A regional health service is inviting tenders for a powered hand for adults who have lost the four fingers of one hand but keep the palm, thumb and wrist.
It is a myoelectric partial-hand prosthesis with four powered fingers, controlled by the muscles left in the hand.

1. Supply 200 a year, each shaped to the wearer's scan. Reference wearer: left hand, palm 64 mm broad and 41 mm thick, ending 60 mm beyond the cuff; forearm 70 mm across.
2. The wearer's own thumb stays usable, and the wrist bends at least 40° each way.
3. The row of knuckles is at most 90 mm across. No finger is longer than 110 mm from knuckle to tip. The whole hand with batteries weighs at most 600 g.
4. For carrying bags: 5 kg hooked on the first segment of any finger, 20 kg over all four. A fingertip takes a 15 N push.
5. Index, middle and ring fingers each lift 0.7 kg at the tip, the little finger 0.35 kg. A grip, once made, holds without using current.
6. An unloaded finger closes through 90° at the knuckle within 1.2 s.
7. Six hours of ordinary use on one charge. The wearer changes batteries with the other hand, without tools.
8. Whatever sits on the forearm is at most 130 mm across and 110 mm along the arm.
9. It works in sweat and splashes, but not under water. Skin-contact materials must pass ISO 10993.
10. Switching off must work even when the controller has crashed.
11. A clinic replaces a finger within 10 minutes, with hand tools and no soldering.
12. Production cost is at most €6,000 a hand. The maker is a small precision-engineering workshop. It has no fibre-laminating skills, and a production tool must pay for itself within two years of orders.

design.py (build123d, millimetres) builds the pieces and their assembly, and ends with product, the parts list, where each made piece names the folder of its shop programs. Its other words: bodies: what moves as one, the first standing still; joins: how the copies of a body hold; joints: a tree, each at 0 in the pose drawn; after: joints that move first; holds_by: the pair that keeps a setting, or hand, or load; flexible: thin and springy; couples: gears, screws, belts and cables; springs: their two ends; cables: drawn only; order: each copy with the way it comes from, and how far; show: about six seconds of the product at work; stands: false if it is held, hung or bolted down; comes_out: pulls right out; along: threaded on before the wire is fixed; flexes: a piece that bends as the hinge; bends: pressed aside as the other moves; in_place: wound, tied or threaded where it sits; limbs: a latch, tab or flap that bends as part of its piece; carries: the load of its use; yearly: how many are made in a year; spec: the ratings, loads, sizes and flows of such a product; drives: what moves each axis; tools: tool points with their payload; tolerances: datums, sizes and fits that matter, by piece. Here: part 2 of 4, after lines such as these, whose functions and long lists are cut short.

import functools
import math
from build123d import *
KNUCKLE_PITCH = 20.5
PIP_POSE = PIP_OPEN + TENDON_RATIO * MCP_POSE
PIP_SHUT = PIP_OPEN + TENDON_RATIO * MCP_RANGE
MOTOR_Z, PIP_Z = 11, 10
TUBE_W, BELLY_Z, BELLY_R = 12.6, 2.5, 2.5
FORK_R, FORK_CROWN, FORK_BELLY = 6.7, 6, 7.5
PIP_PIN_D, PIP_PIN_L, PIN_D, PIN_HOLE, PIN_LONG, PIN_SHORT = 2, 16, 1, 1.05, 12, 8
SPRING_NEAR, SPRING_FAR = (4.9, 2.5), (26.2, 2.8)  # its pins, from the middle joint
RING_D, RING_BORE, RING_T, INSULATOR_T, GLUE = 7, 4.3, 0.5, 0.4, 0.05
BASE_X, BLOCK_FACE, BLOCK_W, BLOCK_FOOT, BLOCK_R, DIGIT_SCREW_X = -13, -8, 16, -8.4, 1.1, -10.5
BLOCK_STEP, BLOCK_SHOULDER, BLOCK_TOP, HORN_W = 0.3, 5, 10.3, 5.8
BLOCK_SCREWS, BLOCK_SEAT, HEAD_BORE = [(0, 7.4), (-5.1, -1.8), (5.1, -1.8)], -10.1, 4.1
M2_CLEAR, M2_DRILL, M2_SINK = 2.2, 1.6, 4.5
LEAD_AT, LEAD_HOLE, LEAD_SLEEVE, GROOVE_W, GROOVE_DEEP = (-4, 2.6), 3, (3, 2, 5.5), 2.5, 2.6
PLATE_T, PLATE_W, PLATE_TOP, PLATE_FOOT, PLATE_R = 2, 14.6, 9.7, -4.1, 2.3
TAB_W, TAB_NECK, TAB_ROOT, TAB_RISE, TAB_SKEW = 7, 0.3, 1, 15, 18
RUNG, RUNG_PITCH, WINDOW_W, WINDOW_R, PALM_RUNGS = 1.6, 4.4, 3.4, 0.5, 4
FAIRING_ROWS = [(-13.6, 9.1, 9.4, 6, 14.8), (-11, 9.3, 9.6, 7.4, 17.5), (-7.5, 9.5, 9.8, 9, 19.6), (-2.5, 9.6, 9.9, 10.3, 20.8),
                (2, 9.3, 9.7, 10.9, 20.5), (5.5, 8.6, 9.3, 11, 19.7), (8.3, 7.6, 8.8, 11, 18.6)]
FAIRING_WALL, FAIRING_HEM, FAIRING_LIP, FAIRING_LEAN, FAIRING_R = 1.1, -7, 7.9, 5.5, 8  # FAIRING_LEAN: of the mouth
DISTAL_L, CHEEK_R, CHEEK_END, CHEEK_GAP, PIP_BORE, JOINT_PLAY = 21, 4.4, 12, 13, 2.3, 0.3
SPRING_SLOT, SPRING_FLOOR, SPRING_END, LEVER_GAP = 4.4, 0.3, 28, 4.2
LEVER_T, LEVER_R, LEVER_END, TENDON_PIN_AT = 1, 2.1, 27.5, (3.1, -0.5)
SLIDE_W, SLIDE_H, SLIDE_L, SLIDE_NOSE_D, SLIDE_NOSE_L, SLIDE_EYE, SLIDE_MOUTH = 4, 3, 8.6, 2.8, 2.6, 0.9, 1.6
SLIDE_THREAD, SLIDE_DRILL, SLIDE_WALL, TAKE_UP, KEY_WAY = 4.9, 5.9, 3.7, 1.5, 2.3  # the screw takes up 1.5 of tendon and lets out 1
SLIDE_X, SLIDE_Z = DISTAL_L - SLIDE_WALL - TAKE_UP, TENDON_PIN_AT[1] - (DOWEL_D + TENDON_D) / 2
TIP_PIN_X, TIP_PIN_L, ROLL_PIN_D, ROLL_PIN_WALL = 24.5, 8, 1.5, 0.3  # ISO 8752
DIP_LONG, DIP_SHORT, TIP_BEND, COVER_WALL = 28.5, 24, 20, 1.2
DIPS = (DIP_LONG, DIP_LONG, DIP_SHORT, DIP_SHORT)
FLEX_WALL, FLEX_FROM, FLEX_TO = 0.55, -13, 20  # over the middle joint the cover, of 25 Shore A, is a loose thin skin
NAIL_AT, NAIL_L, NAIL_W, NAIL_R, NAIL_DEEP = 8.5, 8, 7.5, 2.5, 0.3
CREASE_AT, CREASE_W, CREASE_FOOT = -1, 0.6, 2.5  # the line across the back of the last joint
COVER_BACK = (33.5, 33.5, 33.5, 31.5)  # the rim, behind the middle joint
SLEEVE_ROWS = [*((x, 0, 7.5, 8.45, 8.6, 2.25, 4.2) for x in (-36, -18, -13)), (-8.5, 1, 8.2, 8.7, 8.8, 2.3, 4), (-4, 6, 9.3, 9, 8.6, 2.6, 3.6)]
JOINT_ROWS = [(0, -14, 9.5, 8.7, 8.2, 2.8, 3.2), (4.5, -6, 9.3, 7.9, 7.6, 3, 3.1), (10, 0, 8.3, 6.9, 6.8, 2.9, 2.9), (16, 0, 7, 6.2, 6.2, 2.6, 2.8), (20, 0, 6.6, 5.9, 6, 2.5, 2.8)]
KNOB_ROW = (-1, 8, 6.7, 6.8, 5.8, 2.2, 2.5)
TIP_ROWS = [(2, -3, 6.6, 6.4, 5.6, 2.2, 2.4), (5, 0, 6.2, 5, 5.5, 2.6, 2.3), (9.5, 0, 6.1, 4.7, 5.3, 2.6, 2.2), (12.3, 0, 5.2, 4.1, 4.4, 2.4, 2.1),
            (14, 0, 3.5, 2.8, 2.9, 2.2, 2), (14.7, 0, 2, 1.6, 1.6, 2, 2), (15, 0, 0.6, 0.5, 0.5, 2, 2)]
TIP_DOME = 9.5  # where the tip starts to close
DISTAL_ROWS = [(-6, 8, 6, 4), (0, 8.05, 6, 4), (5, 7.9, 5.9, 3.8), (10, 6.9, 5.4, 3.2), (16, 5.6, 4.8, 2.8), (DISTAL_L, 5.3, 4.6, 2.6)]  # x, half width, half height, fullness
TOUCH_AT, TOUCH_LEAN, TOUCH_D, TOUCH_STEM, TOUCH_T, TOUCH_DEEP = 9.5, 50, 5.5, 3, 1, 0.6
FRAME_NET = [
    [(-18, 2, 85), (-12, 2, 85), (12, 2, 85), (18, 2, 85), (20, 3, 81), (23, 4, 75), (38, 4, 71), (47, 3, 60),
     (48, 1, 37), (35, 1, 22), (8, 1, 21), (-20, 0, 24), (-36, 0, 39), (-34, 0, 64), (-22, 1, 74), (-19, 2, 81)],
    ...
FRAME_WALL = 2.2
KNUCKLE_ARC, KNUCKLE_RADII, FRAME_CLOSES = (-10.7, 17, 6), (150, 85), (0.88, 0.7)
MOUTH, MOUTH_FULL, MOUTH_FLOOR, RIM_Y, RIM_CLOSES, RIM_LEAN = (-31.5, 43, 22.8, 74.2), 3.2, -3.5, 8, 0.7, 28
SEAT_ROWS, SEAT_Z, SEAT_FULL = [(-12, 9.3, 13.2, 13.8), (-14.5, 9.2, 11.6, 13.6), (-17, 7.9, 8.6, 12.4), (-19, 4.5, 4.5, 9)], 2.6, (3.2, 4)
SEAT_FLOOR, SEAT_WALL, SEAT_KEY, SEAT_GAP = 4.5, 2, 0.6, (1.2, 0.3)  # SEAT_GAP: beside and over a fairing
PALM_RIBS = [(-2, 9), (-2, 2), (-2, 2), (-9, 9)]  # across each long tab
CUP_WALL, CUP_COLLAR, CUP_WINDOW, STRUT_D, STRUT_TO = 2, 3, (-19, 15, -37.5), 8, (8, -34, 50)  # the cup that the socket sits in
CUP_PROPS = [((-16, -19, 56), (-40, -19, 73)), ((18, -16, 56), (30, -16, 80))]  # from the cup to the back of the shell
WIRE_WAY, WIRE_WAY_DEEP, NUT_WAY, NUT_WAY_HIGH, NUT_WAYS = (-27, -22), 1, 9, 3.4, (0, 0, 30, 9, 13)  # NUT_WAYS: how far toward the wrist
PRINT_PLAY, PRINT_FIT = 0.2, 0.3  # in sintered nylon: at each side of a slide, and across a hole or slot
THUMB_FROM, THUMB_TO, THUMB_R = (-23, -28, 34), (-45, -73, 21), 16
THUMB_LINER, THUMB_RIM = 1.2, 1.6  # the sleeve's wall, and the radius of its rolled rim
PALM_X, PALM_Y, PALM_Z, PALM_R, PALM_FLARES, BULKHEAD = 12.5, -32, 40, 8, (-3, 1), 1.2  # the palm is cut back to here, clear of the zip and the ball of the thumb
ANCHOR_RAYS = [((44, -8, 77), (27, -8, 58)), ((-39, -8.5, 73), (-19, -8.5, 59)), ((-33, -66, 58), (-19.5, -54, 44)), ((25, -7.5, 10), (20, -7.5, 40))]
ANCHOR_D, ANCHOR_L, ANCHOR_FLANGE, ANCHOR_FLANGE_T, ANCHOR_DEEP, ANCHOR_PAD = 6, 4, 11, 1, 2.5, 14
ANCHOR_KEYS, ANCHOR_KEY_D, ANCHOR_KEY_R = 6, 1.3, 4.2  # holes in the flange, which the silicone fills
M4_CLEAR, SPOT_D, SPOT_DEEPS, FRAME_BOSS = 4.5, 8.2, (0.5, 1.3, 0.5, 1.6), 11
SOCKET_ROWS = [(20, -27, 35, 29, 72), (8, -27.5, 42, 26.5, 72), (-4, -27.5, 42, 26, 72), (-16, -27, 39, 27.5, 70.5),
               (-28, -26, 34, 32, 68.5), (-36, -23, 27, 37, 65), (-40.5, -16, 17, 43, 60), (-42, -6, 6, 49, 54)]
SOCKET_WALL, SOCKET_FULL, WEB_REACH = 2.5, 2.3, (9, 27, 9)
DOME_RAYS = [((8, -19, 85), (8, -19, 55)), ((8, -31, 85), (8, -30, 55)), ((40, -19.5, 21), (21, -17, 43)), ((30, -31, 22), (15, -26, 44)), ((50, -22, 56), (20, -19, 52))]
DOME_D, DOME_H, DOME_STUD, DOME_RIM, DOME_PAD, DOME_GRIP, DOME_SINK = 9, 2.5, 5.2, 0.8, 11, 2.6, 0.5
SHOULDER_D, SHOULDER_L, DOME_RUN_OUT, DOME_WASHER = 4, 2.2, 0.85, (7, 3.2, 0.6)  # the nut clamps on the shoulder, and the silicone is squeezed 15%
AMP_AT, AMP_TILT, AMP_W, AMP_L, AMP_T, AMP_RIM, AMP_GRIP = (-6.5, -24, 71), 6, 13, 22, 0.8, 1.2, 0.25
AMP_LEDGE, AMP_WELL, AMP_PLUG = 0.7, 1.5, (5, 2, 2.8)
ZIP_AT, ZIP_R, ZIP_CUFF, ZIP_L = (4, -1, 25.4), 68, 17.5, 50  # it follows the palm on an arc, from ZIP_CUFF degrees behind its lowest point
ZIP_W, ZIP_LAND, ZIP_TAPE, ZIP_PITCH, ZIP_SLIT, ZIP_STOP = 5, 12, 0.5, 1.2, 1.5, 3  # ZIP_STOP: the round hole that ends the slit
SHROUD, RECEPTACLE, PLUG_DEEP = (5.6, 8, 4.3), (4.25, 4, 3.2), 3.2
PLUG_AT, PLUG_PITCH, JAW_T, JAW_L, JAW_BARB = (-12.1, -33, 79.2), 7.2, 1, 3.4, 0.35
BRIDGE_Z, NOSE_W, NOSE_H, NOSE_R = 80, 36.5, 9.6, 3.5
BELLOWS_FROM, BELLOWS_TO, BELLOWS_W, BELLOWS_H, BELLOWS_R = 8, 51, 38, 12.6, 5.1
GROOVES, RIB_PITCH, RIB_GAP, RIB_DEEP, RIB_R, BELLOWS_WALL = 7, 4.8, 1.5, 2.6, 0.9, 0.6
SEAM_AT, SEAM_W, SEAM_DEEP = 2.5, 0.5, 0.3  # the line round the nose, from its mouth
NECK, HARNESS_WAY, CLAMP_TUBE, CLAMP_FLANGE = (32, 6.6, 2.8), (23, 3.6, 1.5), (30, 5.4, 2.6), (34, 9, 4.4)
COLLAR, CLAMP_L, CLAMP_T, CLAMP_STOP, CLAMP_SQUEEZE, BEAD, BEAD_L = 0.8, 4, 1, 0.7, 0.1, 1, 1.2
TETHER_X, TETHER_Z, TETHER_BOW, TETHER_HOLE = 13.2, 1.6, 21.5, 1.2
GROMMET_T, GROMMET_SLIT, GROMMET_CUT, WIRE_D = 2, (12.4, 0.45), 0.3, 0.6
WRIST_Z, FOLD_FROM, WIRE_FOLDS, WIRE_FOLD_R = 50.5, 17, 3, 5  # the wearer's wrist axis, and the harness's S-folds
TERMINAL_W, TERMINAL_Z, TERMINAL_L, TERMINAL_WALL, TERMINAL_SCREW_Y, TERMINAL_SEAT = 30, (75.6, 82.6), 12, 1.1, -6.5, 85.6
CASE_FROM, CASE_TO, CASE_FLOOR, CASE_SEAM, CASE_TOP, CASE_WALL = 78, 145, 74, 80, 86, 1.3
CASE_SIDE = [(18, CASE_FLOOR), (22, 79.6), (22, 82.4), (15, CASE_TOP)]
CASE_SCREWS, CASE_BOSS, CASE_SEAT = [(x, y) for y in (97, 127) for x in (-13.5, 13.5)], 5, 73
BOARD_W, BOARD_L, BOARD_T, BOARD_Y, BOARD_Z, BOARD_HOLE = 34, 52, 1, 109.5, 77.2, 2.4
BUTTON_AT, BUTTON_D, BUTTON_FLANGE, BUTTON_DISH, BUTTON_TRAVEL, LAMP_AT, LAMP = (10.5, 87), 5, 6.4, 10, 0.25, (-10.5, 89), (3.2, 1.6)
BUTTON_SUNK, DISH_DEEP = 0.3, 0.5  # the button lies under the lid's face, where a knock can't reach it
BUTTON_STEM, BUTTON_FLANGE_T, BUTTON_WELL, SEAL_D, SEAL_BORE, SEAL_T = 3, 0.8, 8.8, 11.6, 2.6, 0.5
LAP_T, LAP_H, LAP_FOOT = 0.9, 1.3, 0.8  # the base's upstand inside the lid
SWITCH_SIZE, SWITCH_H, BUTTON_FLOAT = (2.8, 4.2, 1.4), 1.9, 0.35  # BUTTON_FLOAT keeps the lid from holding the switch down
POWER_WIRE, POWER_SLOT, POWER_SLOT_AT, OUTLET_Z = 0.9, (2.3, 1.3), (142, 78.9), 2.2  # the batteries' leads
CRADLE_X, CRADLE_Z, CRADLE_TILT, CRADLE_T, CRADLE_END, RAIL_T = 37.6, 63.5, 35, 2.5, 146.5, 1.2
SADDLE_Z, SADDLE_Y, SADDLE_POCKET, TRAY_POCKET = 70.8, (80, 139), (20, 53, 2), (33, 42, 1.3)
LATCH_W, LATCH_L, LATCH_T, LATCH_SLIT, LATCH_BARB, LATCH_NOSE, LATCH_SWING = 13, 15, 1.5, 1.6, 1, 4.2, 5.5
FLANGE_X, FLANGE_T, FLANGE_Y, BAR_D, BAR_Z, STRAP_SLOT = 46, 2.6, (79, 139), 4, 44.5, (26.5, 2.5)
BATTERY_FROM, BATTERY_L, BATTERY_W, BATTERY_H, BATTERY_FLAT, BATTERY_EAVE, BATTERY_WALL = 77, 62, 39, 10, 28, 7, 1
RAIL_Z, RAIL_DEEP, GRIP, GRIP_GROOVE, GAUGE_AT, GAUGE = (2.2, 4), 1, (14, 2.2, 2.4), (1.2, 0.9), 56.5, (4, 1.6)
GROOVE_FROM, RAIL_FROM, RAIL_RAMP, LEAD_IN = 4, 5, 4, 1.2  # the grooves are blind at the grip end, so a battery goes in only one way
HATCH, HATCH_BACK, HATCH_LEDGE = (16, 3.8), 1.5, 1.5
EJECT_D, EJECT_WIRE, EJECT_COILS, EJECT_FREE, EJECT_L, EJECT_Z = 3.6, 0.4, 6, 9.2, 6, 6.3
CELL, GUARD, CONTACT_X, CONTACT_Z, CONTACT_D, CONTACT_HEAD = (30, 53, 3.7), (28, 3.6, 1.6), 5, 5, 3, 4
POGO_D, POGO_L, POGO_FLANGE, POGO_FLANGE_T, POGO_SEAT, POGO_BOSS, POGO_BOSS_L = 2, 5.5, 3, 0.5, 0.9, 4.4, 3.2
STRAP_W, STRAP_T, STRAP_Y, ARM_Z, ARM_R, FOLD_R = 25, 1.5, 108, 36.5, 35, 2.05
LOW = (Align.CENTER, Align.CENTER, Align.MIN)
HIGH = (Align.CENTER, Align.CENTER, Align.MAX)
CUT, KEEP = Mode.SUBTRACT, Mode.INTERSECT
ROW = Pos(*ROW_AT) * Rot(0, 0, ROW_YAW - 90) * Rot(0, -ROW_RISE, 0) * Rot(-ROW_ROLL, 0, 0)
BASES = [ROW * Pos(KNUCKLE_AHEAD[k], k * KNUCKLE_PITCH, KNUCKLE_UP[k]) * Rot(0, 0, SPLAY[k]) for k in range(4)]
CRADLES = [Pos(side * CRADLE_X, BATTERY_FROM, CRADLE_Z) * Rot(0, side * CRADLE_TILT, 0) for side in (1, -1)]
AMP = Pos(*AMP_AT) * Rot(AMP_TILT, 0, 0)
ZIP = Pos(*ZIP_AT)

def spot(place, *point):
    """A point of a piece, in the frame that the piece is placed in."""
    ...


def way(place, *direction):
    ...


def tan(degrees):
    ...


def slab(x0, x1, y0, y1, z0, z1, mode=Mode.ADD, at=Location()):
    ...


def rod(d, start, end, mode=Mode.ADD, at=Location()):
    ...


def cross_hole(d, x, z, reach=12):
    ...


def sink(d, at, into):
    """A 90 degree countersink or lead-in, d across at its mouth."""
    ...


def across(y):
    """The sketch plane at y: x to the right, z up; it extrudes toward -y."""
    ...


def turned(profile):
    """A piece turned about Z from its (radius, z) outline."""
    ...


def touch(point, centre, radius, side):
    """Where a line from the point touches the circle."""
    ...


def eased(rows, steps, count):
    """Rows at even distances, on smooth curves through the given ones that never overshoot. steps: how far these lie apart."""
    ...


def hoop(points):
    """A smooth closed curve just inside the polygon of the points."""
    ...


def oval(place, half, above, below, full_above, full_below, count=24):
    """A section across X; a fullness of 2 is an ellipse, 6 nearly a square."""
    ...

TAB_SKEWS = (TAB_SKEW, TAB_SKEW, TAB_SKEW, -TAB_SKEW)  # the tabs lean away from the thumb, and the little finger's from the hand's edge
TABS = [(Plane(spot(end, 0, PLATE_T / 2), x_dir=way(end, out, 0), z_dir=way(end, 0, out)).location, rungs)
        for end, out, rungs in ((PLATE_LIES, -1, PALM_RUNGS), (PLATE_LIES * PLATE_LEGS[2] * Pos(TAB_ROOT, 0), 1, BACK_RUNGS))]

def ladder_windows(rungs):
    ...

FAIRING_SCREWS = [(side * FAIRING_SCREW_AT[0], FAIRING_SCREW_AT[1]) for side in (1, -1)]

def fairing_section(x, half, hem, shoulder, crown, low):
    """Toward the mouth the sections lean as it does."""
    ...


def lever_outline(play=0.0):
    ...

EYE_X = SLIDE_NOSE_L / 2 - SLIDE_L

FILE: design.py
def make_tendon_slide():
    """The tendon's end fitting. It lies between the levers, which keep it from turning. A turn of its screw bends the middle joint 6 degrees."""
    with BuildPart() as slide:
        slab(SLIDE_NOSE_L - SLIDE_L, 0, -SLIDE_W / 2, SLIDE_W / 2, -SLIDE_H / 2, SLIDE_H / 2)
        rod(SLIDE_NOSE_D, (0, 0, 0), (-SLIDE_L, 0, 0))
        cross_hole(SLIDE_EYE, EYE_X, 0)
        for side in (1, -1):
            sink(SLIDE_MOUTH, (EYE_X, side * SLIDE_NOSE_D / 2, 0), (0, -side, 0))
        rod(2, (0, 0, 0), (-SLIDE_THREAD, 0, 0), CUT)
        rod(M2_DRILL, (0, 0, 0), (0.3 - SLIDE_DRILL, 0, 0), CUT)
    return slide.part


def lever_slots(inner):
    for side in (1, -1):
        extrude(across(side * inner) * lever_outline(PRINT_FIT), LEVER_T + PRINT_FIT, dir=(0, side, 0), mode=CUT)


def make_distal_segment():
    reach, corner = FORK_R + JOINT_PLAY, (-FORK_BELLY, BELLY_Z - PIP_Z - JOINT_PLAY)
    with BuildPart() as distal:
        add(Solid.make_loft([oval(Pos(x, 0, 0), half, high, high, full, full) for x, half, high, full in DISTAL_ROWS]))
        with BuildSketch(Plane.XZ):
            with BuildLine():
                upper, lower = (CHEEK_END, CHEEK_R + 2), (CHEEK_END, -CHEEK_R - 2)
                eye = ThreePointArc(touch(upper, (0, 0), CHEEK_R, 1), (-CHEEK_R, 0), touch(lower, (0, 0), CHEEK_R, -1))
                Polyline(eye @ 1, lower, (DISTAL_L + 1, lower[1]), (DISTAL_L + 1, upper[1]), upper, eye @ 0)
            make_face()
        extrude(amount=TUBE_W, both=True, mode=KEEP)
        # Room between the cheeks for the housing's fork and belly when the finger is shut
        with BuildSketch(Plane.XZ):
            Circle(reach)
            with Locations(Rot(0, 0, PIP_SHUT + 2)):
                Polygon((0, 0), (-DISTAL_L, 0), (-DISTAL_L, corner[1]), corner, touch(corner, (0, 0), reach - 0.01, 1), align=None)
        extrude(amount=CHEEK_GAP / 2, both=True, mode=CUT)
        slab(0, DISTAL_L + 1, -SPRING_SLOT / 2, SPRING_SLOT / 2, SPRING_FLOOR, 2 * reach, CUT)
        lever_slots(LEVER_GAP / 2)
        # The slide's way, and the wall that its screw bears on
        slab(0, DISTAL_L - SLIDE_WALL, -SPRING_SLOT / 2, SPRING_SLOT / 2, SLIDE_Z - SLIDE_H / 2 - PRINT_PLAY, SPRING_FLOOR, CUT)
        rod(M2_CLEAR, (0, 0, SLIDE_Z), (DISTAL_L, 0, SLIDE_Z), CUT)
        cross_hole(PIP_BORE, 0, 0)
    return distal.part


def tip_frame(dip):
    return Pos(dip, 0, 0) * Rot(0, TIP_BEND, 0)


def cover_rows(dip, wall):
    """The cover's sections about the middle joint: x, z, lean, and the sizes of its rows, less a wall."""
    bent, widest, rows = Rot(0, PIP_POSE, 0), next(r[2] for r in TIP_ROWS if r[0] == TIP_DOME), []
    for place, turn, some in ((Location(), 0, SLEEVE_ROWS), (bent, PIP_POSE, JOINT_ROWS), (bent * Pos(dip, 0, 0), PIP_POSE, [KNOB_ROW]),
                              (bent * tip_frame(dip), PIP_POSE + TIP_BEND, TIP_ROWS)):
        for x, lean, half, above, below, *full in some:
            closed = max(x - TIP_DOME, 0) / (TIP_ROWS[-1][0] - TIP_DOME) if some is TIP_ROWS else 0
            thick = min(wall, FLEX_WALL) if some in (SLEEVE_ROWS, JOINT_ROWS) and FLEX_FROM <= x <= FLEX_TO else wall
            at, inset = spot(place, x - thick * closed, 0, 0), thick * min(half / widest, 1)
            rows.append([at[0], at[2], turn + lean, half - inset, above - inset, below - inset, *full])
    return rows


@functools.cache
def cover_body(dip, wall=0.0):
    """A finger's cover, or with a wall the room inside it. Both run on past the rim."""
    rows = cover_rows(dip, wall)
    steps = [math.dist((a[0], a[1], a[3]), (b[0], b[1], b[3])) for a, b in zip(rows, rows[1:])]
    return Solid.make_loft([oval(Pos(x, 0, z) * Rot(0, lean, 0), *sizes) for x, z, lean, *sizes in eased(rows, steps, 44)])


def fingertip(dip):
    with BuildPart() as tip:
        add(Rot(0, -PIP_POSE, 0) * cover_body(dip, COVER_WALL))
        split(bisect_by=Plane.YZ.offset(DISTAL_L))
        lever_slots((LEVER_GAP - PRINT_FIT) / 2)
        slab(0, SPRING_END, -SPRING_SLOT / 2, SPRING_SLOT / 2, SPRING_FLOOR, TUBE_W, CUT)
        # The tendon screw's head is captive behind the tip's pin. With the cover off, a 1.5 key reaches it from the tip
        with BuildSketch(Plane.YZ.offset(DISTAL_L)):
            SlotCenterToCenter(-2 * SLIDE_Z, HEAD_BORE, rotation=90)
        extrude(amount=TIP_PIN_X - DISTAL_L, mode=CUT)
        rod(KEY_WAY, (DISTAL_L, 0, SLIDE_Z), (2 * dip, 0, SLIDE_Z), CUT)
        cross_hole(PIN_D + PRINT_FIT, *SPRING_FAR)
        cross_hole(ROLL_PIN_D + PRINT_FIT, TIP_PIN_X, 0)
    return tip.part


def make_long_fingertip():
    return fingertip(DIP_LONG)


def make_short_fingertip():
    return fingertip(DIP_SHORT)


def meets(solid, start, toward):
    """The frame on a skin where a ray first meets it: Z is the outward normal, X points across the hand."""
    start = Vector(start)
    point, normal = min(solid.find_intersection_points(Axis(start, Vector(toward) - start)), key=lambda hit: (hit[0] - start).length)
    return Plane(point, x_dir=Vector(0, 1, 0).cross(normal), z_dir=normal).location


@functools.cache
def touch_frame():
    """Under the head of the index finger's conductive spot."""
    aim = Rot(0, PIP_POSE, 0) * tip_frame(DIP_LONG) * Pos(TOUCH_AT, 0, 0) * Rot(0, TOUCH_LEAN, 0)
    return meets(cover_body(DIP_LONG), spot(aim, 12, 0, 0), spot(aim, 0, 0, 0)) * Pos(0, 0, -TOUCH_DEEP)


@functools.cache
def nailed_cover(dip):
    """The cover's body with the hollow of its fingernail and the crease behind it."""
    with BuildPart() as nail:
        with BuildSketch(Rot(0, PIP_POSE, 0) * tip_frame(dip) * Pos(NAIL_AT, 0, 0)):
            RectangleRounded(NAIL_L, NAIL_W, NAIL_R)
        extrude(amount=TUBE_W)
        slab(-CREASE_W / 2, CREASE_W / 2, -TUBE_W, TUBE_W, CREASE_FOOT, TUBE_W, at=Rot(0, PIP_POSE, 0) * Pos(dip + CREASE_AT, 0, 0))
        add(cover_body(dip, NAIL_DEEP), mode=CUT)
    with BuildPart() as cover:
        add(cover_body(dip))
        add(nail.part, mode=CUT)
    return cover.part


def cover_outside(k):
    with BuildPart() as outside:
        add(nailed_cover(DIPS[k]))
        split(bisect_by=Plane.YZ.offset(-COVER_BACK[k]))
        if k == 0:
            rod(2 * TOUCH_D, (0, 0, 0), (0, 0, 2), CUT, touch_frame())
    return outside.part


def cover_inside(k):
    with BuildPart() as inside:
        add(cover_body(DIPS[k], COVER_WALL))
        if k == 0:
            rod(TOUCH_STEM, (0, 0, 0), (0, 0, -2 * COVER_WALL), at=touch_frame())
    return inside.part


def finger_cover(k):
    with BuildPart() as cover:
        add(cover_outside(k))
        add(cover_inside(k), mode=CUT)
    return cover.part


def make_index_cover():
    return finger_cover(0)


def make_middle_cover():
    return finger_cover(1)


def make_ring_cover():
    return finger_cover(2)


def make_little_cover():
    return finger_cover(3)


def make_touch_spot():
    with BuildPart() as plug:
        with BuildSketch(Plane.XZ):
            with BuildLine():
                rim, foot = TOUCH_D / 2, TOUCH_DEEP - COVER_WALL
                Polyline((0, TOUCH_T), (0, foot), ((TOUCH_STEM - GLUE) / 2, foot), ((TOUCH_STEM - GLUE) / 2, 0), (rim, 0), (rim, 0.4))
                TangentArc((0, TOUCH_T), (rim, 0.4), tangent=(1, 0))
            make_face()
        revolve(axis=Axis.Z)
    return plug.part


# ======== Frame and socket
@functools.cache
def frame_body(wall=0.0):
    """The frame's skin, or with a wall the room inside it. Both run on past the mouth and the knuckles' seats."""
    count, seam = len(FRAME_NET[0]), 10  # the seam runs along the palm
    rows = [[Vector(p) for p in row[seam:] + row[:seam]] for row in FRAME_NET]
    if wall:
        inward = lambda k, i: ((rows[k][(i + 1) % count] - rows[k][i]).normalized() + (rows[k][i] - rows[k][i - 1]).normalized()).cross(
            rows[min(k + 1, len(rows) - 1)][i] - rows[max(k - 1, 0)][i]).normalized()
        rows = [[p + inward(k, i) * wall * 1.05 for i, p in enumerate(row)] for k, row in enumerate(rows)]
    middle = Vector(sum(MOUTH[:2]) / 2, RIM_Y, sum(MOUTH[2:]) / 2)
    rows.insert(0, [middle + (Vector(p.X, RIM_Y, p.Z) - middle) * RIM_CLOSES for p in rows[0]])
    x, y, z = KNUCKLE_ARC
    ring = [((p[1] - y) * FRAME_CLOSES[0], (p[2] - z) * FRAME_CLOSES[1]) for p in (spot(ROW.inverse(), *q) for q in rows[-1])]
    rows.append([Vector(spot(ROW, x - wall - dy ** 2 / 2 / KNUCKLE_RADII[dy > 0], y + dy, z + dz)) for dy, dz in ring])
    rows.append([Vector(spot(ROW, BASE_X / 2 - wall, y + dy * 0.7, z + dz / 3)) for dy, dz in ring])
    flat = eased([[c for p in row for c in p] for row in rows], [sum((q - p).length for p, q in zip(a, b)) for a, b in zip(rows, rows[1:])], 46)
    return Solid.make_loft([hoop([tuple(row[3 * i:3 * i + 3]) for i in range(count)]) for row in flat])


def edge_seat():
    return Solid.make_loft([oval(Pos(x, 0, SEAT_Z), *sizes, *SEAT_FULL) for x, *sizes in SEAT_ROWS])

def knuckle_nest():
    """The hollow that a fairing and its block stand in."""
    (side, over), low = SEAT_GAP, BLOCK_FOOT - M2_SINK
    rows = [*FAIRING_ROWS[:4], *((x, *FAIRING_ROWS[3][1:]) for x in (FAIRING_LIP / 2, FAIRING_LIP))]
    return split(Solid.make_loft([fairing_section(x, half + side, hem + side, shoulder + side, crown + over, low) for x, half, hem, shoulder, crown in rows]), Plane.YZ.offset(BASE_X))


def frame_mouth(far=20):
    """The socket's way in, and the flat end of the hump, which the terminal butts on."""
    x0, x1, z0, z1 = MOUTH
    with BuildPart() as mouth:
        extrude(Face(oval(Pos((x0 + x1) / 2, MOUTH_FLOOR, (z0 + z1) / 2) * Rot(0, 0, 90), (x1 - x0) / 2, *[(z1 - z0) / 2] * 2, MOUTH_FULL, MOUTH_FULL)), far, dir=(0, 1, 0))
        with BuildSketch(Plane.YZ):
            with Locations((0, BRIDGE_Z + NOSE_H / 2 - NOSE_R)):
                Polygon((0, far), (0, 0), (far * tan(RIM_LEAN), -far), (far, far), align=None)
        extrude(amount=x1, both=True)
        duct(*grown((NOSE_W, NOSE_H, NOSE_R), PRINT_PLAY), 0, far / 2)
    return mouth.part


@functools.cache
def anchor_frames():
    """Under the head of each socket screw."""
    frames = [meets(frame_body(), *ray) for ray in ANCHOR_RAYS]
    normals = [way(at, 0, 0, 1) for at in frames]  # none may lean toward the wrist, from where the socket slides in
    return [Plane(at.position, z_dir=(x, min(y, -0.04), z)).location * Pos(0, 0, -deep) for at, (x, y, z), deep in zip(frames, normals, SPOT_DEEPS)]


def thumb_room(grow=0.0):
    start, end, r = Vector(THUMB_FROM), Vector(THUMB_TO), THUMB_R + grow
    with BuildPart() as room:
        rod(2 * r, (0, 0, -r), (0, 0, (end - start).length))
        fillet(room.edges().sort_by(Axis.Z)[0], r - 1)
    return Plane(start, z_dir=end - start) * room.part


@functools.cache
def thumb_rim(count=24):
    """The sleeve's rolled rim, along the line where the thumb's tunnel leaves the frame's skin."""
    edge = (thumb_room(THUMB_LINER / 2) & frame_body()).faces().filter_by(GeomType.BSPLINE)[0].outer_wire()
    stations = [(edge @ (k / count), edge % (k / count)) for k in range(count)]
    middle = sum((at for at, _ in stations), Vector()) / count
    rings = [Face(Wire.make_circle(THUMB_RIM, Plane(at, x_dir=along.cross(at - middle), z_dir=along))) for at, along in stations]
    with BuildPart() as rim:
        loft(rings[:count // 2 + 1])
        loft(rings[count // 2:] + rings[:1])
    return rim.part


def make_thumb_sleeve():
    """It lines the thumb's way from the socket, to which it is bonded, out over the frame's edge."""
    with BuildPart() as liner:
        add(thumb_room(THUMB_LINER))
        add(thumb_room(), mode=CUT)
        add(frame_body(), mode=KEEP)
        add(socket_body(), mode=CUT)
        add(thumb_rim())
    return liner.part


def palm_window(grow=0.0, far=70):
    """Its sides flare toward the wrist, which rounds off the corners of the frame's rim."""
    x, y, z = PALM_X + grow, PALM_Y - grow, PALM_Z + grow
    with BuildPart() as window:
        with BuildSketch() as plan:
            Polygon((-far, y), (x, y), (x, PALM_FLARES[0]), (x + far / 2, PALM_FLARES[0] + far / 2), (-far, far), align=None)
            fillet(plan.vertices(), PALM_R + grow)
        extrude(amount=far)
        with BuildSketch(Plane.YZ) as side:
            Polygon((-far, 0), (far, 0), (PALM_FLARES[1] + far / 3, z + far / 3), (PALM_FLARES[1], z), (-far, z), align=None)
            fillet(side.vertices(), PALM_R)
        extrude(amount=far, both=True, mode=KEEP)
    return window.part


def along_zip(s):
    """The frame on the zip's land, so far from the cuff. Z points into the socket."""
    return Pos(0, 0, ZIP_R) * Rot(ZIP_CUFF - math.degrees(s / ZIP_R), 0, 0) * Pos(0, 0, -ZIP_R)


def zip_strip(wide, s0, s1, z0, z1, mode=Mode.ADD, at=Location()):
    with BuildSketch(at * along_zip(s1) * Plane.XZ.location) as section:
        with Locations((0, (z0 + z1) / 2)):
            Rectangle(wide, z1 - z0)
    revolve(section.sketch, Axis(spot(at, 0, 0, ZIP_R), way(at, 1, 0, 0)), math.degrees((s1 - s0) / ZIP_R), mode=mode)


def tab_frames(k):
    """The frames of finger k's ladders, with their numbers of rungs."""
    return [(BASES[k] * at * Rot(0, 0, TAB_SKEWS[k]), rungs) for at, rungs in TABS[:1 if k == 3 else 2]]


def plate_bed(k):
    """The bed of a mounting plate, the slots that its tabs slide into, and the hole for its lead. Under each window a dimple keys the epoxy."""
    base, play, tabs = BASES[k], PRINT_PLAY, tab_frames(k)
    half, thick, drift = TAB_W / 2 + play, (PLATE_T + PRINT_FIT) / 2, -2 * PLATE_T * tan(TAB_SKEWS[k])
    with BuildPart() as bed:
        with BuildSketch(base * Plane.YZ.offset(BASE_X - PLATE_T).location):  # with room for the plate to come in aslant
            with Locations((drift / 4, (PLATE_TOP + PLATE_FOOT - PLATE_T * tan(TAB_RISE)) / 2)):
                RectangleRounded(PLATE_W + abs(drift) / 2 + 2 * play, PLATE_TOP - PLATE_FOOT + PLATE_T * tan(TAB_RISE) + 2 * play, PLATE_R)
        extrude(amount=2 * PLATE_T)
        for (at, rungs), side in zip(tabs, (-1, 1)):
            slab(-4 * PLATE_T, 0, min(drift, 0) - half, max(drift, 0) + half, -side * thick, side * (2 * PLATE_T + thick), at=at * Rot(0, 0, -TAB_SKEWS[k]))
            slab(-4 * PLATE_T, RUNG + rungs * RUNG_PITCH + play, -half, half, -thick, thick, at=at)
            for x, y in ladder_windows(rungs):
                rod(RUNG_PITCH - RUNG, (x, y, 0), (x, y, side * (thick + SEAT_KEY)), at=at)
        for y, z in BLOCK_SCREWS + FAIRING_SCREWS:
            rod(LEAD_HOLE, (BASE_X, y, z), (BASE_X - SEAT_FLOOR + 0.8, y, z), at=base)
        rod(LEAD_HOLE, (BASE_X, *LEAD_AT), (BASE_X - 2 * SEAT_FLOOR, *LEAD_AT), at=base)
    return bed.part


def toward_wrist(at):
    """A frame on the socket, turned so that its Y runs to the wrist, the way that the socket slides out."""
    x, _, z = way(at, 0, 0, 1)
    return Plane(at.position, x_dir=(z, 0, -x), z_dir=(x, 0, z)).location


def frame_cup(far=60):
    """The cup bears on the socket's palm, back, edge and end, so the anchors only keep it from sliding out. A collar ties it to the rim, and a strut to each knuckle's seat.
    Walls round the thumb's tunnel and the palm's window tie it to the shell, and shut the hollow that holds the amplifier and the plugs."""
    left, right, front = CUP_WINDOW
    with BuildPart() as wire_way:
        add(socket_body(-WIRE_WAY_DEEP))
        slab(right - 1, far, *WIRE_WAY, 0, 2 * far, KEEP)
    with BuildPart() as cup:
        add(socket_body(-CUP_WALL))
        slab(-far, far, MOUTH_FLOOR - CUP_COLLAR, far, 0, 2 * far)
        for base in BASES:
            rod(STRUT_D, spot(base, BASE_X - PLATE_T, 0, BLOCK_TOP), STRUT_TO)
        for ends in CUP_PROPS:
            rod(STRUT_D, *ends)
        add(thumb_room(THUMB_LINER + BULKHEAD))
        add(palm_window(BULKHEAD))
        add(socket_body(), mode=CUT)
        add(wire_way.part, mode=CUT)
        slab(left, right, front, far, WRIST_Z, 2 * far, CUT)
        slab(left - STRUT_D, right, front, CUP_PROPS[0][0][1] - STRUT_D / 2 - 0.5, WRIST_Z + STRUT_D, 2 * far, CUT)
        for at, length in zip(dome_frames(), NUT_WAYS):
            if length:
                rod(DOME_PAD + 3, (0, 0, -2 * CUP_WALL), (0, 0, NUT_WAY_HIGH), CUT, at)
                slab(-NUT_WAY / 2, NUT_WAY / 2, 0, length, -2 * CUP_WALL, NUT_WAY_HIGH if length > -at.position.Y else NUT_WAY, CUT, toward_wrist(at))
        for k, at in enumerate(anchor_frames()):
            seat, half = at * Pos(0, 0, -ANCHOR_DEEP), ANCHOR_PAD / 2 + 0.5
            if k == 2:
                rod(2 * half, seat.position, seat.position + Vector(WEB_REACH) * 1.2, CUT)
                slab(-ANCHOR_D, ANCHOR_D, -ANCHOR_L, 2 * far, -ANCHOR_FLANGE, ANCHOR_FLANGE - 1, CUT, Pos(spot(seat, 0, 0, -ANCHOR_L / 2)))
            else:
                slab(-half, half, -half, far, -far / 4, 0, CUT, toward_wrist(seat))
    return cup.part


def plug_places():
    return [Pos(*PLUG_AT) * Pos(k * PLUG_PITCH, 0, 0) for k in range(4)]


def plug_clip():
    """Two jaws that hang from the hump's ceiling."""
    x, z = SHROUD[0] / 2, SHROUD[2] / 2
    with BuildPart() as clip:
        with BuildSketch(across(JAW_L)):
            Polygon((0, z), (x, z), (x, -z), (x - JAW_BARB, -z), (x - JAW_BARB, -z - 0.3), (x + 0.2, -z - 1.1), (x + JAW_T, -z - 1.1), (x + JAW_T, 3 * z), (0, 3 * z), align=None)
            mirror(about=Plane.YZ)
        extrude(amount=JAW_L)
    return clip.part


def make_frame():
    # Printed in nylon from the wearer's scan and lacquered, where a clinic laminates woven glass
    half, play, far = KNUCKLE_PITCH / 2 + 2.6, PRINT_PLAY, 60
    with BuildPart() as solid:
        add(frame_cup())
        slab(-far, far, MOUTH_FLOOR + PRINT_FIT, far, 0, 2 * far)
        for k, base in enumerate(BASES):
            # The wall and pad that the plate lies on, a sheath round each of its tabs, and a rib from the long one to the palm
            slab(BASE_X - SEAT_FLOOR, far, -half, half, -far, far, at=base)
            for at, rungs in tab_frames(k):
                end, wide, thick = RUNG + rungs * RUNG_PITCH + SEAT_WALL, TAB_W / 2 + SEAT_WALL, PLATE_T / 2 + SEAT_WALL
                slab(-2 * PLATE_T, end, -wide, wide, -thick, thick, at=at)
                if rungs == PALM_RUNGS:
                    slab(-4 * PLATE_T, end, *PALM_RIBS[k], 0, far, at=at)
            slab(BASE_X - SEAT_FLOOR - SEAT_WALL, BASE_X, -BLOCK_W / 2, BLOCK_W / 2, -far, BLOCK_TOP + 2 * PLATE_T, at=base)
        for at in anchor_frames():
            rod(FRAME_BOSS, (0, 0, 1), (0, 0, -ANCHOR_DEEP - 1), at=at)
        slab(-far, far, -TERMINAL_L, far, TERMINAL_Z[0] - 1.3, 2 * BRIDGE_Z)
        with Locations(*[at * Pos(0, k % 2 * (SHROUD[1] - JAW_L), 0) for k, at in enumerate(plug_places())]):  # staggered, so that each jaw has room to spring
            add(plug_clip())
    with BuildPart() as room:
        add(frame_body(FRAME_WALL))
        add(solid.part, mode=CUT)
    nest = knuckle_nest()
    with BuildPart() as frame:
        add(frame_body())
        add(BASES[3] * edge_seat())
        add(room.part, mode=CUT)
        add(frame_mouth(), mode=CUT)
        add(palm_window(), mode=CUT)
        add(thumb_room(THUMB_LINER), mode=CUT)
        add(thumb_rim(), mode=CUT)
        for k, base in enumerate(BASES):
            add(base * nest, mode=CUT)
            add(plate_bed(k), mode=CUT)
        for at in anchor_frames():
            rod(ANCHOR_PAD + 0.6, (0, 0, -ANCHOR_DEEP), (0, 0, -ANCHOR_DEEP - ANCHOR_L - 1), CUT, at)
        with Locations(*anchor_frames(), Pos(0, TERMINAL_SCREW_Y, TERMINAL_SEAT)):
            Cylinder(SPOT_D / 2, SPOT_D, align=LOW, mode=CUT)
            Cylinder(M4_CLEAR / 2, 2 * ANCHOR_DEEP, align=HIGH, mode=CUT)
        duct(TERMINAL_W + 2 * play, TERMINAL_Z[1] - TERMINAL_Z[0] + PRINT_FIT, 2, -TERMINAL_L - 1, 1, CUT, (sum(TERMINAL_Z) - PRINT_FIT) / 2)
    return frame.part


@functools.cache
def socket_body(wall=0.0):
    wires, last = [], SOCKET_ROWS[-1][0]
    for y, x0, x1, z0, z1 in eased(SOCKET_ROWS, [math.dist(a[::3], b[::3]) for a, b in zip(SOCKET_ROWS, SOCKET_ROWS[1:])], 18):
        closing = max(1 - (y - last) / 14, 0) ** 2
        inset, high = wall * (1 - 0.7 * closing), (z1 - z0) / 2
        place = Pos((x0 + x1) / 2, y + wall * closing + (y == SOCKET_ROWS[0][0]) * wall / 5, z0 + high) * Rot(0, 0, -90)
        wires.append(oval(place, (x1 - x0) / 2 - inset, high - inset, high - inset, SOCKET_FULL, SOCKET_FULL, 32 if wall > 0 else 16))
    return Solid.make_loft(wires)


@functools.cache
def dome_frames():
    """Under the washer of each electrode: two on the back of the hand, two at the little finger's side of the palm, and the ground."""
    return [meets(socket_body(), *ray) * Pos(0, 0, -DOME_SINK) for ray in DOME_RAYS]


def socket_outside():
    with BuildPart() as outside:
        add(socket_body())
        add(thumb_room(), mode=CUT)
        for k, at in enumerate(anchor_frames()):
            rod(ANCHOR_PAD, (0, 0, -ANCHOR_DEEP), (0, 0, -ANCHOR_DEEP - ANCHOR_L * (1.2 if k == 2 else 2.4)), at=at)
        # A tongue over the web of the thumb reaches the third anchor
        with BuildSketch(Plane(anchor_frames()[2] * Pos(0, 0, -ANCHOR_DEEP - ANCHOR_L / 2))):
            Circle(ANCHOR_PAD / 2 - 0.5)
        extrude(amount=Vector(WEB_REACH).length, dir=Vector(WEB_REACH).normalized())
        rod(ANCHOR_PAD + 1, (0, 0, -ANCHOR_DEEP), (0, 0, 0), CUT, anchor_frames()[2])
        rod(2 * (THUMB_R + THUMB_LINER), (Vector(THUMB_FROM) * 3 + Vector(THUMB_TO)) / 4, THUMB_TO, CUT)
        # The amplifier's bed and the zip's land
        slab(-AMP_W / 2 - AMP_RIM, AMP_W / 2 + AMP_RIM, -AMP_L / 2 - AMP_RIM, AMP_L / 2 + AMP_RIM, -9, AMP_T, at=AMP)
        slab(AMP_GRIP - AMP_W / 2, AMP_W / 2 - AMP_GRIP, AMP_GRIP - AMP_L / 2, AMP_L / 2 - AMP_GRIP, 0, 3, CUT, AMP)
        slab(AMP_LEDGE - AMP_W / 2, AMP_W / 2 - AMP_LEDGE, AMP_LEDGE - AMP_L / 2, AMP_L / 2 - AMP_LEDGE, -AMP_WELL, 0, CUT, AMP)
        zip_strip(ZIP_LAND, 0, ZIP_L, 0, SOCKET_WALL, at=ZIP)
        zip_strip(ZIP_SLIT, -ZIP_STOP, ZIP_L - ZIP_STOP, -1, 2 * SOCKET_WALL, CUT, ZIP)
        rod(ZIP_STOP, (0, 0, -2), (0, 0, 2 * SOCKET_WALL), CUT, Pos(spot(ZIP * along_zip(ZIP_L - ZIP_STOP), 0, 0, 1)))
        for at in dome_frames():
            rod(DOME_PAD + 2, (0, 0, 0), (0, 0, 3), CUT, at)
    return outside.part


def socket_inside():
    with BuildPart() as inside:
        add(socket_body(SOCKET_WALL))
        for at in dome_frames():
            rod(DOME_PAD, (0, 0, 1), (0, 0, -DOME_GRIP), CUT, at)
            rod(DOME_D + 0.5, (0, 0, -DOME_GRIP), (0, 0, -DOME_GRIP - 4), at=at)
            rod(SHOULDER_D, (0, 0, 0), (0, 0, -DOME_GRIP), at=at)
    return inside.part


ANCHOR_OUTLINE = [(ANCHOR_D / 2, 0), (ANCHOR_D / 2, (ANCHOR_FLANGE_T - ANCHOR_L) / 2), (ANCHOR_FLANGE / 2, (ANCHOR_FLANGE_T - ANCHOR_L) / 2),
                  (ANCHOR_FLANGE / 2, (-ANCHOR_FLANGE_T - ANCHOR_L) / 2), (ANCHOR_D / 2, (-ANCHOR_FLANGE_T - ANCHOR_L) / 2), (ANCHOR_D / 2, -ANCHOR_L)]


def make_anchor(bore=4):
    """Primed, and plugged while the silicone cures over its back and through its flange."""
    with BuildPart() as anchor:
        add(turned([(bore / 2, -ANCHOR_L), *ANCHOR_OUTLINE[::-1], (bore / 2, 0)]))
        with PolarLocations(ANCHOR_KEY_R, ANCHOR_KEYS):
            Hole(ANCHOR_KEY_D / 2)
    return anchor.part


def make_inner_socket():
    with BuildPart() as socket:
        add(socket_outside())
        add(socket_inside(), mode=CUT)
        for at in anchor_frames():
            add(at * Pos(0, 0, -ANCHOR_DEEP) * make_anchor(0), mode=CUT)
    return socket.part


DOME_OUTLINE = [(1.2, DOME_STUD), (1.5, DOME_STUD - 0.3), (1.5, SHOULDER_L), (SHOULDER_D / 2, SHOULDER_L), (SHOULDER_D / 2, 0), (DOME_D / 2, 0)]


def make_electrode_dome():
    with BuildPart() as dome:
        with BuildSketch(Plane.XZ):
            with BuildLine():
                Polyline((0, -DOME_H), (0, DOME_STUD), *DOME_OUTLINE, (DOME_D / 2, -DOME_RIM))
                TangentArc((0, -DOME_H), (DOME_D / 2, -DOME_RIM), tangent=(1, 0))
            make_face()
        revolve(axis=Axis.Z)
    return dome.part


def make_amplifier_board():
    with BuildPart() as board:
        with BuildSketch():
            RectangleRounded(AMP_W, AMP_L, 1)
        extrude(amount=AMP_T)
    return board.part


# ======== Wrist bridge
def duct(wide, high, radius, y0, y1, mode=Mode.ADD, z=BRIDGE_Z):
    with BuildSketch(across(max(y0, y1))) as section:
        with Locations((0, z)):
            RectangleRounded(wide, high, radius)
    extrude(section.sketch, abs(y1 - y0), mode=mode)


def grown(section, by):
    wide, high, radius = section
    return wide + 2 * by, high + 2 * by, radius + by


def clamp_seat(y, into):
    """The mouth of the terminal or the nose: a rebate for the bellows' bead, and the seat that the clamp bottoms in."""
    duct(*grown(CLAMP_TUBE, BEAD + PRINT_FIT / 2), y, y + into * (BEAD_L + PRINT_PLAY), CUT)
    duct(*grown(CLAMP_TUBE, PRINT_FIT / 2), y, y + into * CLAMP_L, CUT)


CLAMP_GAP = BELLOWS_WALL - CLAMP_SQUEEZE
CLAMPS = [Pos(0, BELLOWS_FROM, BRIDGE_Z), Pos(0, BELLOWS_TO, BRIDGE_Z) * Rot(0, 0, 180)]


def make_bellows_clamp():
    """Buttoned into an end rib of the bellows, and bonded into the terminal or the nose. Its flange squeezes the end wall and shuts the bead in."""
    with BuildPart() as clamp:
        duct(*CLAMP_TUBE, -CLAMP_L, CLAMP_GAP, z=0)
        chamfer(clamp.faces().sort_by(Axis.Y)[0].edges(), 0.2)
        duct(*CLAMP_FLANGE, CLAMP_GAP, CLAMP_GAP + CLAMP_T, z=0)
        fillet([e for face in clamp.faces().filter_by(Axis.Y).sort_by(Axis.Y)[1:] for e in face.outer_wire().edges()], 0.3)
        duct(*HARNESS_WAY, -CLAMP_L, CLAMP_L, CUT, 0)
        for side in (1, -1):
            cross_hole(TETHER_HOLE, side * TETHER_X, 0)
    return clamp.part


def make_terminal():
    middle, high = sum(TERMINAL_Z) / 2, TERMINAL_Z[1] - TERMINAL_Z[0]
    with BuildPart() as terminal:
        duct(TERMINAL_W, high, 2, -TERMINAL_L, 0, z=middle)
        chamfer(terminal.faces().sort_by(Axis.Y)[0].edges(), 0.3)
        duct(NOSE_W, NOSE_H, NOSE_R, 0, BELLOWS_FROM)
        clamp_seat(BELLOWS_FROM, -1)
        duct(*grown(CLAMP_TUBE, -CLAMP_STOP), 1, BELLOWS_FROM, CUT)
        duct(TERMINAL_W - 2 * TERMINAL_WALL, high - 2 * TERMINAL_WALL, 1, -TERMINAL_L, 2.5, CUT, middle)
        rod(9, (0, TERMINAL_SCREW_Y, TERMINAL_Z[0]), (0, TERMINAL_SCREW_Y, TERMINAL_Z[1]))
        rod(5, (0, TERMINAL_SCREW_Y, TERMINAL_Z[0] + 1), (0, TERMINAL_SCREW_Y, TERMINAL_Z[1]), CUT)  # for an M4 heat-set insert
    return terminal.part


def make_grommet():
    """Cut open at one end, it slips sideways over the finished harness and grips it. It is bonded into the terminal's clamp or the nose's neck."""
    with BuildPart() as grommet:
        with BuildSketch():
            RectangleRounded(*grown(HARNESS_WAY, -GLUE))
            SlotOverall(*GROMMET_SLIT, mode=CUT)
            Rectangle(HARNESS_WAY[0], GROMMET_CUT, align=(Align.MIN, Align.CENTER), mode=CUT)
        extrude(amount=GROMMET_T)
    return grommet.part


def groove_places():
    return [(BELLOWS_FROM + BELLOWS_TO) / 2 + (k - (GROOVES - 1) / 2) * RIB_PITCH for k in range(GROOVES)]


def bellows_layer(inset, y0, y1):
    """A length of the bellows' section: two crowned faces, tangent to two round ends."""
    apart, crown, r = BELLOWS_W / 2 - BELLOWS_R, BELLOWS_H / 2 - BELLOWS_R, BELLOWS_R - inset
    lean = 2 * math.atan(crown / apart)
    x, z = apart + r * math.sin(lean), r * math.cos(lean)
    with BuildSketch(across(y1) * Pos(0, BRIDGE_Z)) as section:
        with BuildLine():
            for side in (1, -1):
                ThreePointArc((-x, side * z), (0, side * (r + crown)), (x, side * z))
                ThreePointArc((side * x, z), (side * (apart + r), 0), (side * x, -z))
        make_face()
    extrude(section.sketch, y1 - y0)


def rib_spans():
    ends = [BELLOWS_FROM, *(y + side * RIB_GAP / 2 for y in groove_places() for side in (-1, 1)), BELLOWS_TO]
    return zip(ends[::2], ends[1::2])


def fold_roots(part):
    return [e for face in part.faces().filter_by(Axis.Y) for wire in face.inner_wires() for e in wire.edges()]


def bellows_outside():
    with BuildPart() as outside:
        for y0, y1 in rib_spans():
            bellows_layer(0, y0, y1)
        fillet([e for face in outside.faces().filter_by(Axis.Y) for e in face.edges()], RIB_R)
        bellows_layer(RIB_DEEP, BELLOWS_FROM, BELLOWS_TO)
        fillet(fold_roots(outside), RIB_R - BELLOWS_WALL)
        duct(*grown(CLAMP_TUBE, BEAD), BELLOWS_FROM - BEAD_L, BELLOWS_FROM)
        duct(*grown(CLAMP_TUBE, BEAD), BELLOWS_TO, BELLOWS_TO + BEAD_L)
    return outside.part


def bellows_inside():
    with BuildPart() as inside:
        for y0, y1 in rib_spans():
            bellows_layer(BELLOWS_WALL, y0 + BELLOWS_WALL, y1 - BELLOWS_WALL)
        fillet([e for face in inside.faces().filter_by(Axis.Y) for e in face.edges()], RIB_R - BELLOWS_WALL)
        bellows_layer(RIB_DEEP + BELLOWS_WALL, BELLOWS_FROM + RIB_GAP, BELLOWS_TO - RIB_GAP)
        fillet(fold_roots(inside), RIB_R)
        duct(*CLAMP_TUBE, BELLOWS_FROM - BEAD_L, BELLOWS_FROM + RIB_GAP)
        duct(*CLAMP_TUBE, BELLOWS_TO - RIB_GAP, BELLOWS_TO + BEAD_L)
    return inside.part


def make_bellows():
    """It folds down to 11.4 with both clamps, and unfolds to 72. The wrist's 45 degrees each way ask 12.3 and 67 of its crown."""
    with BuildPart() as bellows:
        add(bellows_outside())
        add(bellows_inside(), mode=CUT)
    return bellows.part


def make_nose():
    inner, seam = CASE_FROM + CASE_WALL + PRINT_FIT, BELLOWS_TO + SEAM_AT
    with BuildPart() as nose:
        duct(NOSE_W, NOSE_H, NOSE_R, BELLOWS_TO, CASE_FROM)
        duct(NOSE_W + 1, NOSE_H + 1, NOSE_R, seam, seam + SEAM_W, CUT)
        duct(*grown((NOSE_W, NOSE_H, NOSE_R), -SEAM_DEEP), seam, seam + SEAM_W)
        # Neck and collar, shut in between the housing's base and lid
        duct(*NECK, CASE_FROM, inner)
        duct(*grown(NECK, COLLAR), inner, inner + CASE_WALL)
        duct(*HARNESS_WAY, BELLOWS_TO, CASE_TO, CUT)
        duct(*grown(CLAMP_TUBE, -CLAMP_STOP), BELLOWS_TO, CASE_FROM - 2, CUT)
        duct(NOSE_W - 3, NOSE_H - 3, NOSE_R - 1.5, BELLOWS_TO + CLAMP_L + 1, CASE_FROM - 2, CUT)
        clamp_seat(BELLOWS_TO, 1)
    return nose.part


# ======== Band
def lead_outlet(side=1, at=Location()):
    """The slot from a tray into the housing. Two leads fill it, and a bead of silicone seals it."""
    y, (wide, high) = POWER_SLOT_AT[0] - BATTERY_FROM, POWER_SLOT
    slab(0, -side * (BATTERY_W / 2 + 5), y - wide / 2, y + wide / 2, OUTLET_Z - high / 2, OUTLET_Z + high / 2, CUT, at)


@functools.cache
def band_shell():
    with BuildPart() as shell:
        with BuildSketch(across(CASE_TO)) as section:
            Polygon(*CASE_SIDE, *[(-x, z) for x, z in CASE_SIDE[::-1]], align=None)
            fillet(section.vertices(), 2.4)
        extrude(amount=CASE_TO - CASE_FROM)
        fillet(shell.faces().sort_by(Axis.Y)[-1].edges(), 1.2)
        with BuildSketch(across(CASE_TO - CASE_WALL)):
            add(section.sketch_local)
            offset(amount=-CASE_WALL)
        extrude(amount=CASE_TO - CASE_FROM - 2 * CASE_WALL, mode=CUT)
        duct(*grown(NECK, PRINT_FIT / 2), CASE_FROM, CASE_FROM + CASE_WALL, CUT)
        for side, at in zip((1, -1), CRADLES):
            lead_outlet(side, at)
    return shell.part


def band_lap():
    """The upstand that sets the lid on the base. The gap round it holds the sealant."""
    wide, long = 2 * (CASE_SIDE[1][0] - CASE_WALL - PRINT_FIT), CASE_TO - CASE_FROM - 2 * (CASE_WALL + PRINT_FIT)
    with BuildPart() as lap:
        for out, high in ((0, LAP_H), (2 * PRINT_FIT, -LAP_FOOT)):
            with BuildSketch(Pos(0, (CASE_FROM + CASE_TO) / 2, CASE_SEAM)):
                Rectangle(wide + 2 * out, long + 2 * out)
                Rectangle(wide - 2 * LAP_T, long - 2 * LAP_T, mode=CUT)
            extrude(amount=high)
        duct(*grown(NECK, COLLAR + PRINT_FIT), CASE_FROM, BOARD_Y, CUT)
        for side, at in zip((1, -1), CRADLES):
            lead_outlet(side, at)
    return lap.part


def make_band_base():
    with BuildPart() as base:
        add(band_shell())
        split(bisect_by=Plane.XY.offset(CASE_SEAM), keep=Keep.BOTTOM)
        add(band_lap())
        for x, y in CASE_SCREWS:
            rod(CASE_BOSS, (x, y, CASE_FLOOR), (x, y, BOARD_Z))
            rod(BOARD_HOLE + 0.2, (x, y, CASE_FLOOR), (x, y, BOARD_Z), CUT)
        rod(BUTTON_STEM, (*BUTTON_AT, CASE_FLOOR), (*BUTTON_AT, BOARD_Z))  # a post backs the board under the switch
    return base.part


def make_band_lid():
    roof = CASE_TOP - CASE_WALL
    with BuildPart() as lid:
        add(band_shell())
        split(bisect_by=Plane.XY.offset(CASE_SEAM))
        for x, y in CASE_SCREWS:
            rod(CASE_BOSS, (x, y, BOARD_Z + BOARD_T), (x, y, roof + 0.3))
            rod(1.7, (x, y, BOARD_Z + BOARD_T), (x, y, roof - 0.7), CUT)
        # The ring that the button's seal is bonded to
        with BuildSketch(Pos(*BUTTON_AT, CASE_TOP + BUTTON_SEAT)):
            Circle(SEAL_D / 2)
            Circle(BUTTON_WELL / 2, mode=CUT)
        extrude(amount=BUTTON_FLANGE_T + BUTTON_FLOAT + 0.3)
        rod(BUTTON_D + 0.4, (*BUTTON_AT, roof - 1), (*BUTTON_AT, CASE_TOP), CUT)
        with Locations((*BUTTON_AT, CASE_TOP)):
            Cone(BUTTON_D / 2, BUTTON_DISH / 2, DISH_DEEP, align=HIGH, mode=CUT)
        with BuildSketch(Pos(*LAMP_AT, CASE_TOP)):
            SlotOverall(LAMP[0] + PRINT_FIT, LAMP[1] + PRINT_FIT)
        extrude(amount=-2 * CASE_WALL, mode=CUT)
    return lid.part


BUTTON_FOOT, BUTTON_BRIM = BOARD_Z + BOARD_T + SWITCH_H - CASE_TOP, -CASE_WALL - BUTTON_FLOAT
BUTTON_SEAT = BUTTON_BRIM - BUTTON_FLANGE_T

BUTTON_OUTLINE = [(BUTTON_STEM / 2, BUTTON_FOOT), (BUTTON_STEM / 2, BUTTON_SEAT), (BUTTON_FLANGE / 2, BUTTON_SEAT), (BUTTON_FLANGE / 2, BUTTON_BRIM), (BUTTON_D / 2, BUTTON_BRIM), (BUTTON_D / 2, -BUTTON_SUNK)]
PIPE_L = 6.5


def make_button():
    return turned([(0, BUTTON_FOOT), *BUTTON_OUTLINE, (0, BUTTON_OUTLINE[-1][1])])


def make_button_seal():
    """A diaphragm, stretched over the button's stem and bonded to the lid. It adds 0.7 N to a press."""
    with BuildPart() as seal:
        with BuildSketch():
            Circle(SEAL_D / 2)
            Circle(SEAL_BORE / 2, mode=CUT)
        extrude(amount=SEAL_T)
    return seal.part


def make_controller_board():
    with BuildPart() as board:
        with BuildSketch():
            RectangleRounded(BOARD_W, BOARD_L, 1)
            with Locations(*[(x, y - BOARD_Y) for x, y in CASE_SCREWS]):
                Circle(BOARD_HOLE / 2, mode=CUT)
        extrude(amount=BOARD_T)
    return board.part


def battery_section(foot=0.0, grow=0.0):
    half = BATTERY_W / 2 + grow
    with BuildSketch() as section:
        Polygon((-half, foot), (half, foot), (half, BATTERY_EAVE - grow / 2), (BATTERY_FLAT / 2, BATTERY_H), (-BATTERY_FLAT / 2, BATTERY_H), (-half, BATTERY_EAVE - grow / 2), align=None)
        fillet([v for v in section.vertices() if v.Y > 1], 2.5)
    return section.face()


def cradle_half():
    """The right tray, with its half of the saddle that the housing stands on."""
    at, play, length = CRADLES[0], PRINT_PLAY, CRADLE_END - BATTERY_FROM
    half, back = BATTERY_W / 2 + play, BATTERY_L + play
    upright, (floor_x, _, floor_z) = at.inverse(), spot(at, 0, 0, -CRADLE_T / 2)
    under = lambda x: floor_z - (x - floor_x) * tan(CRADLE_TILT)
    reaches = lambda z: floor_x + (floor_z - z) / tan(CRADLE_TILT)
    x0, x1 = FLANGE_X - FLANGE_T / 2, FLANGE_X + FLANGE_T / 2
    with BuildPart() as tray:
        extrude(across(length) * battery_section(-CRADLE_T, play + RAIL_T), length, dir=(0, -1, 0))
        fillet(tray.faces().sort_by(Axis.Y)[-1].edges(), 1.4)
        slab(-NOSE_W, NOSE_W, 0, back, RAIL_Z[1] - play, 2 * BATTERY_H, CUT)
        slab(-half, half, 0, back, 0, RAIL_Z[0] + play, CUT)
        slab(RAIL_DEEP - half, half - RAIL_DEEP, 0, back, 0, BATTERY_H, CUT)
        # The rails start behind the latch's barb, with a ramp under each nose that draws the battery down
        with BuildSketch(Plane.YZ):
            Polygon((0, 0), (RAIL_FROM + RAIL_RAMP, 0), (RAIL_FROM + RAIL_RAMP, RAIL_Z[0] + play), (RAIL_FROM, RAIL_Z[0] + LEAD_IN), (RAIL_FROM, RAIL_Z[1]), (0, RAIL_Z[1]), align=None)
        extrude(amount=half, both=True, mode=CUT)
        # The leads' way from the contacts to the housing, a hatch for the soldering iron, the contacts' boss, and the eject spring's pocket
        way_from, hatch_to, hatch = back + HATCH_BACK, back + HATCH_BACK + HATCH[1], HATCH[0] / 2
        slab(RAIL_DEEP - half, hatch, way_from, length - 1.2, 1, CONTACT_Z + 1.2, CUT)
        lead_outlet()
        slab(-hatch, hatch, way_from, hatch_to, -CRADLE_T, 1, CUT)
        slab(-hatch - HATCH_LEDGE, hatch + HATCH_LEDGE, way_from, hatch_to, -CRADLE_T, BATTERY_WALL - CRADLE_T, CUT)
        slab(-hatch, hatch, back, back + POGO_BOSS_L, CONTACT_Z - POGO_BOSS / 2, CONTACT_Z + POGO_BOSS / 2)
        rod(EJECT_D + 2.2, (0, back, EJECT_Z), (0, length - 1, EJECT_Z))
        rod(EJECT_D + 2 * play, (0, back, EJECT_Z), (0, BATTERY_L + EJECT_L, EJECT_Z), CUT)
        # Each contact pin seats with its flange on the floor of a counterbore
        for side in (1, -1):
            for d, deep in ((POGO_D, POGO_L), (POGO_FLANGE, POGO_SEAT)):
                rod(d + PRINT_FIT, (0, 0, 0), (0, deep, 0), CUT, Pos(side * CONTACT_X, back, CONTACT_Z))
        # The saddle and the strap's flange stand square to the housing
        with BuildSketch(upright * across(SADDLE_Y[1]).location):
            Polygon((0, SADDLE_Z), (CASE_SIDE[0][0], SADDLE_Z), (reaches(SADDLE_Z - 6), SADDLE_Z - 6), (reaches(CASE_FLOOR), CASE_FLOOR), (0, CASE_FLOOR), align=None)
        extrude(amount=SADDLE_Y[1] - SADDLE_Y[0])
        with BuildSketch(upright * across(FLANGE_Y[1]).location):
            Polygon((x0, BAR_Z), (x1, BAR_Z), (x1, under(x1)), (x0, under(x0)), align=None)
        extrude(amount=FLANGE_Y[1] - FLANGE_Y[0])
        slab(x0 - 0.1, x1 + 0.1, STRAP_Y - STRAP_SLOT[0] / 2, STRAP_Y + STRAP_SLOT[0] / 2, BAR_Z, BAR_Z + BAR_D / 2 + STRAP_SLOT[1], CUT, upright)
        rod(BAR_D, (FLANGE_X, FLANGE_Y[0], BAR_Z), (FLANGE_X, FLANGE_Y[1], BAR_Z), at=upright)
        # Pockets lighten the tray's floor and the saddle
        for (wide, long, deep), place in ((TRAY_POCKET, Pos(0, (LATCH_L + back) / 2, 0)), (SADDLE_POCKET, upright * Pos(0, sum(SADDLE_Y) / 2, CASE_FLOOR))):
            with BuildSketch(place):
                RectangleRounded(wide, long, 3)
            extrude(amount=-deep, mode=CUT)
        # The latch is a tongue of the floor, with a ramp that the battery rides over
        slab(-LATCH_W / 2, LATCH_W / 2, 0, LATCH_L, -CRADLE_T, -LATCH_T, CUT)
        for side in (1, -1):
            slab(side * LATCH_W / 2, side * (LATCH_W / 2 + LATCH_SLIT), 0, LATCH_L, -CRADLE_T, 0, CUT)
        with BuildSketch(Plane.YZ):
            Polygon((0, -LATCH_T), (0, 0), (-play, 0), (-play, LATCH_BARB), (-1.2, LATCH_BARB), (-LATCH_NOSE, -0.3), (-LATCH_NOSE, -LATCH_T), align=None)
        extrude(amount=LATCH_W / 2, both=True)
        for x, y in CASE_SCREWS[1::2]:
            rod(BOARD_HOLE + 0.2, (x, y, SADDLE_Z - 1), (x, y, CASE_FLOOR + 1), CUT, upright)
            rod(4.8, (x, y, SADDLE_Z - 1), (x, y, CASE_SEAT), CUT, upright)
    return tray.part


def make_battery_cradle():
    half = CRADLES[0] * cradle_half()
    with BuildPart() as cradle:
        add(half)
        mirror(about=Plane.YZ)
    return cradle.part


def make_hatch_cover():
    """Bonded in once the contacts' joints are soldered and potted in silicone."""
    with BuildPart() as cover:
        with BuildSketch():
            RectangleRounded(HATCH[0] + 2 * HATCH_LEDGE - PRINT_FIT, HATCH[1] - PRINT_FIT, 0.5)
        extrude(amount=BATTERY_WALL)
    return cover.part
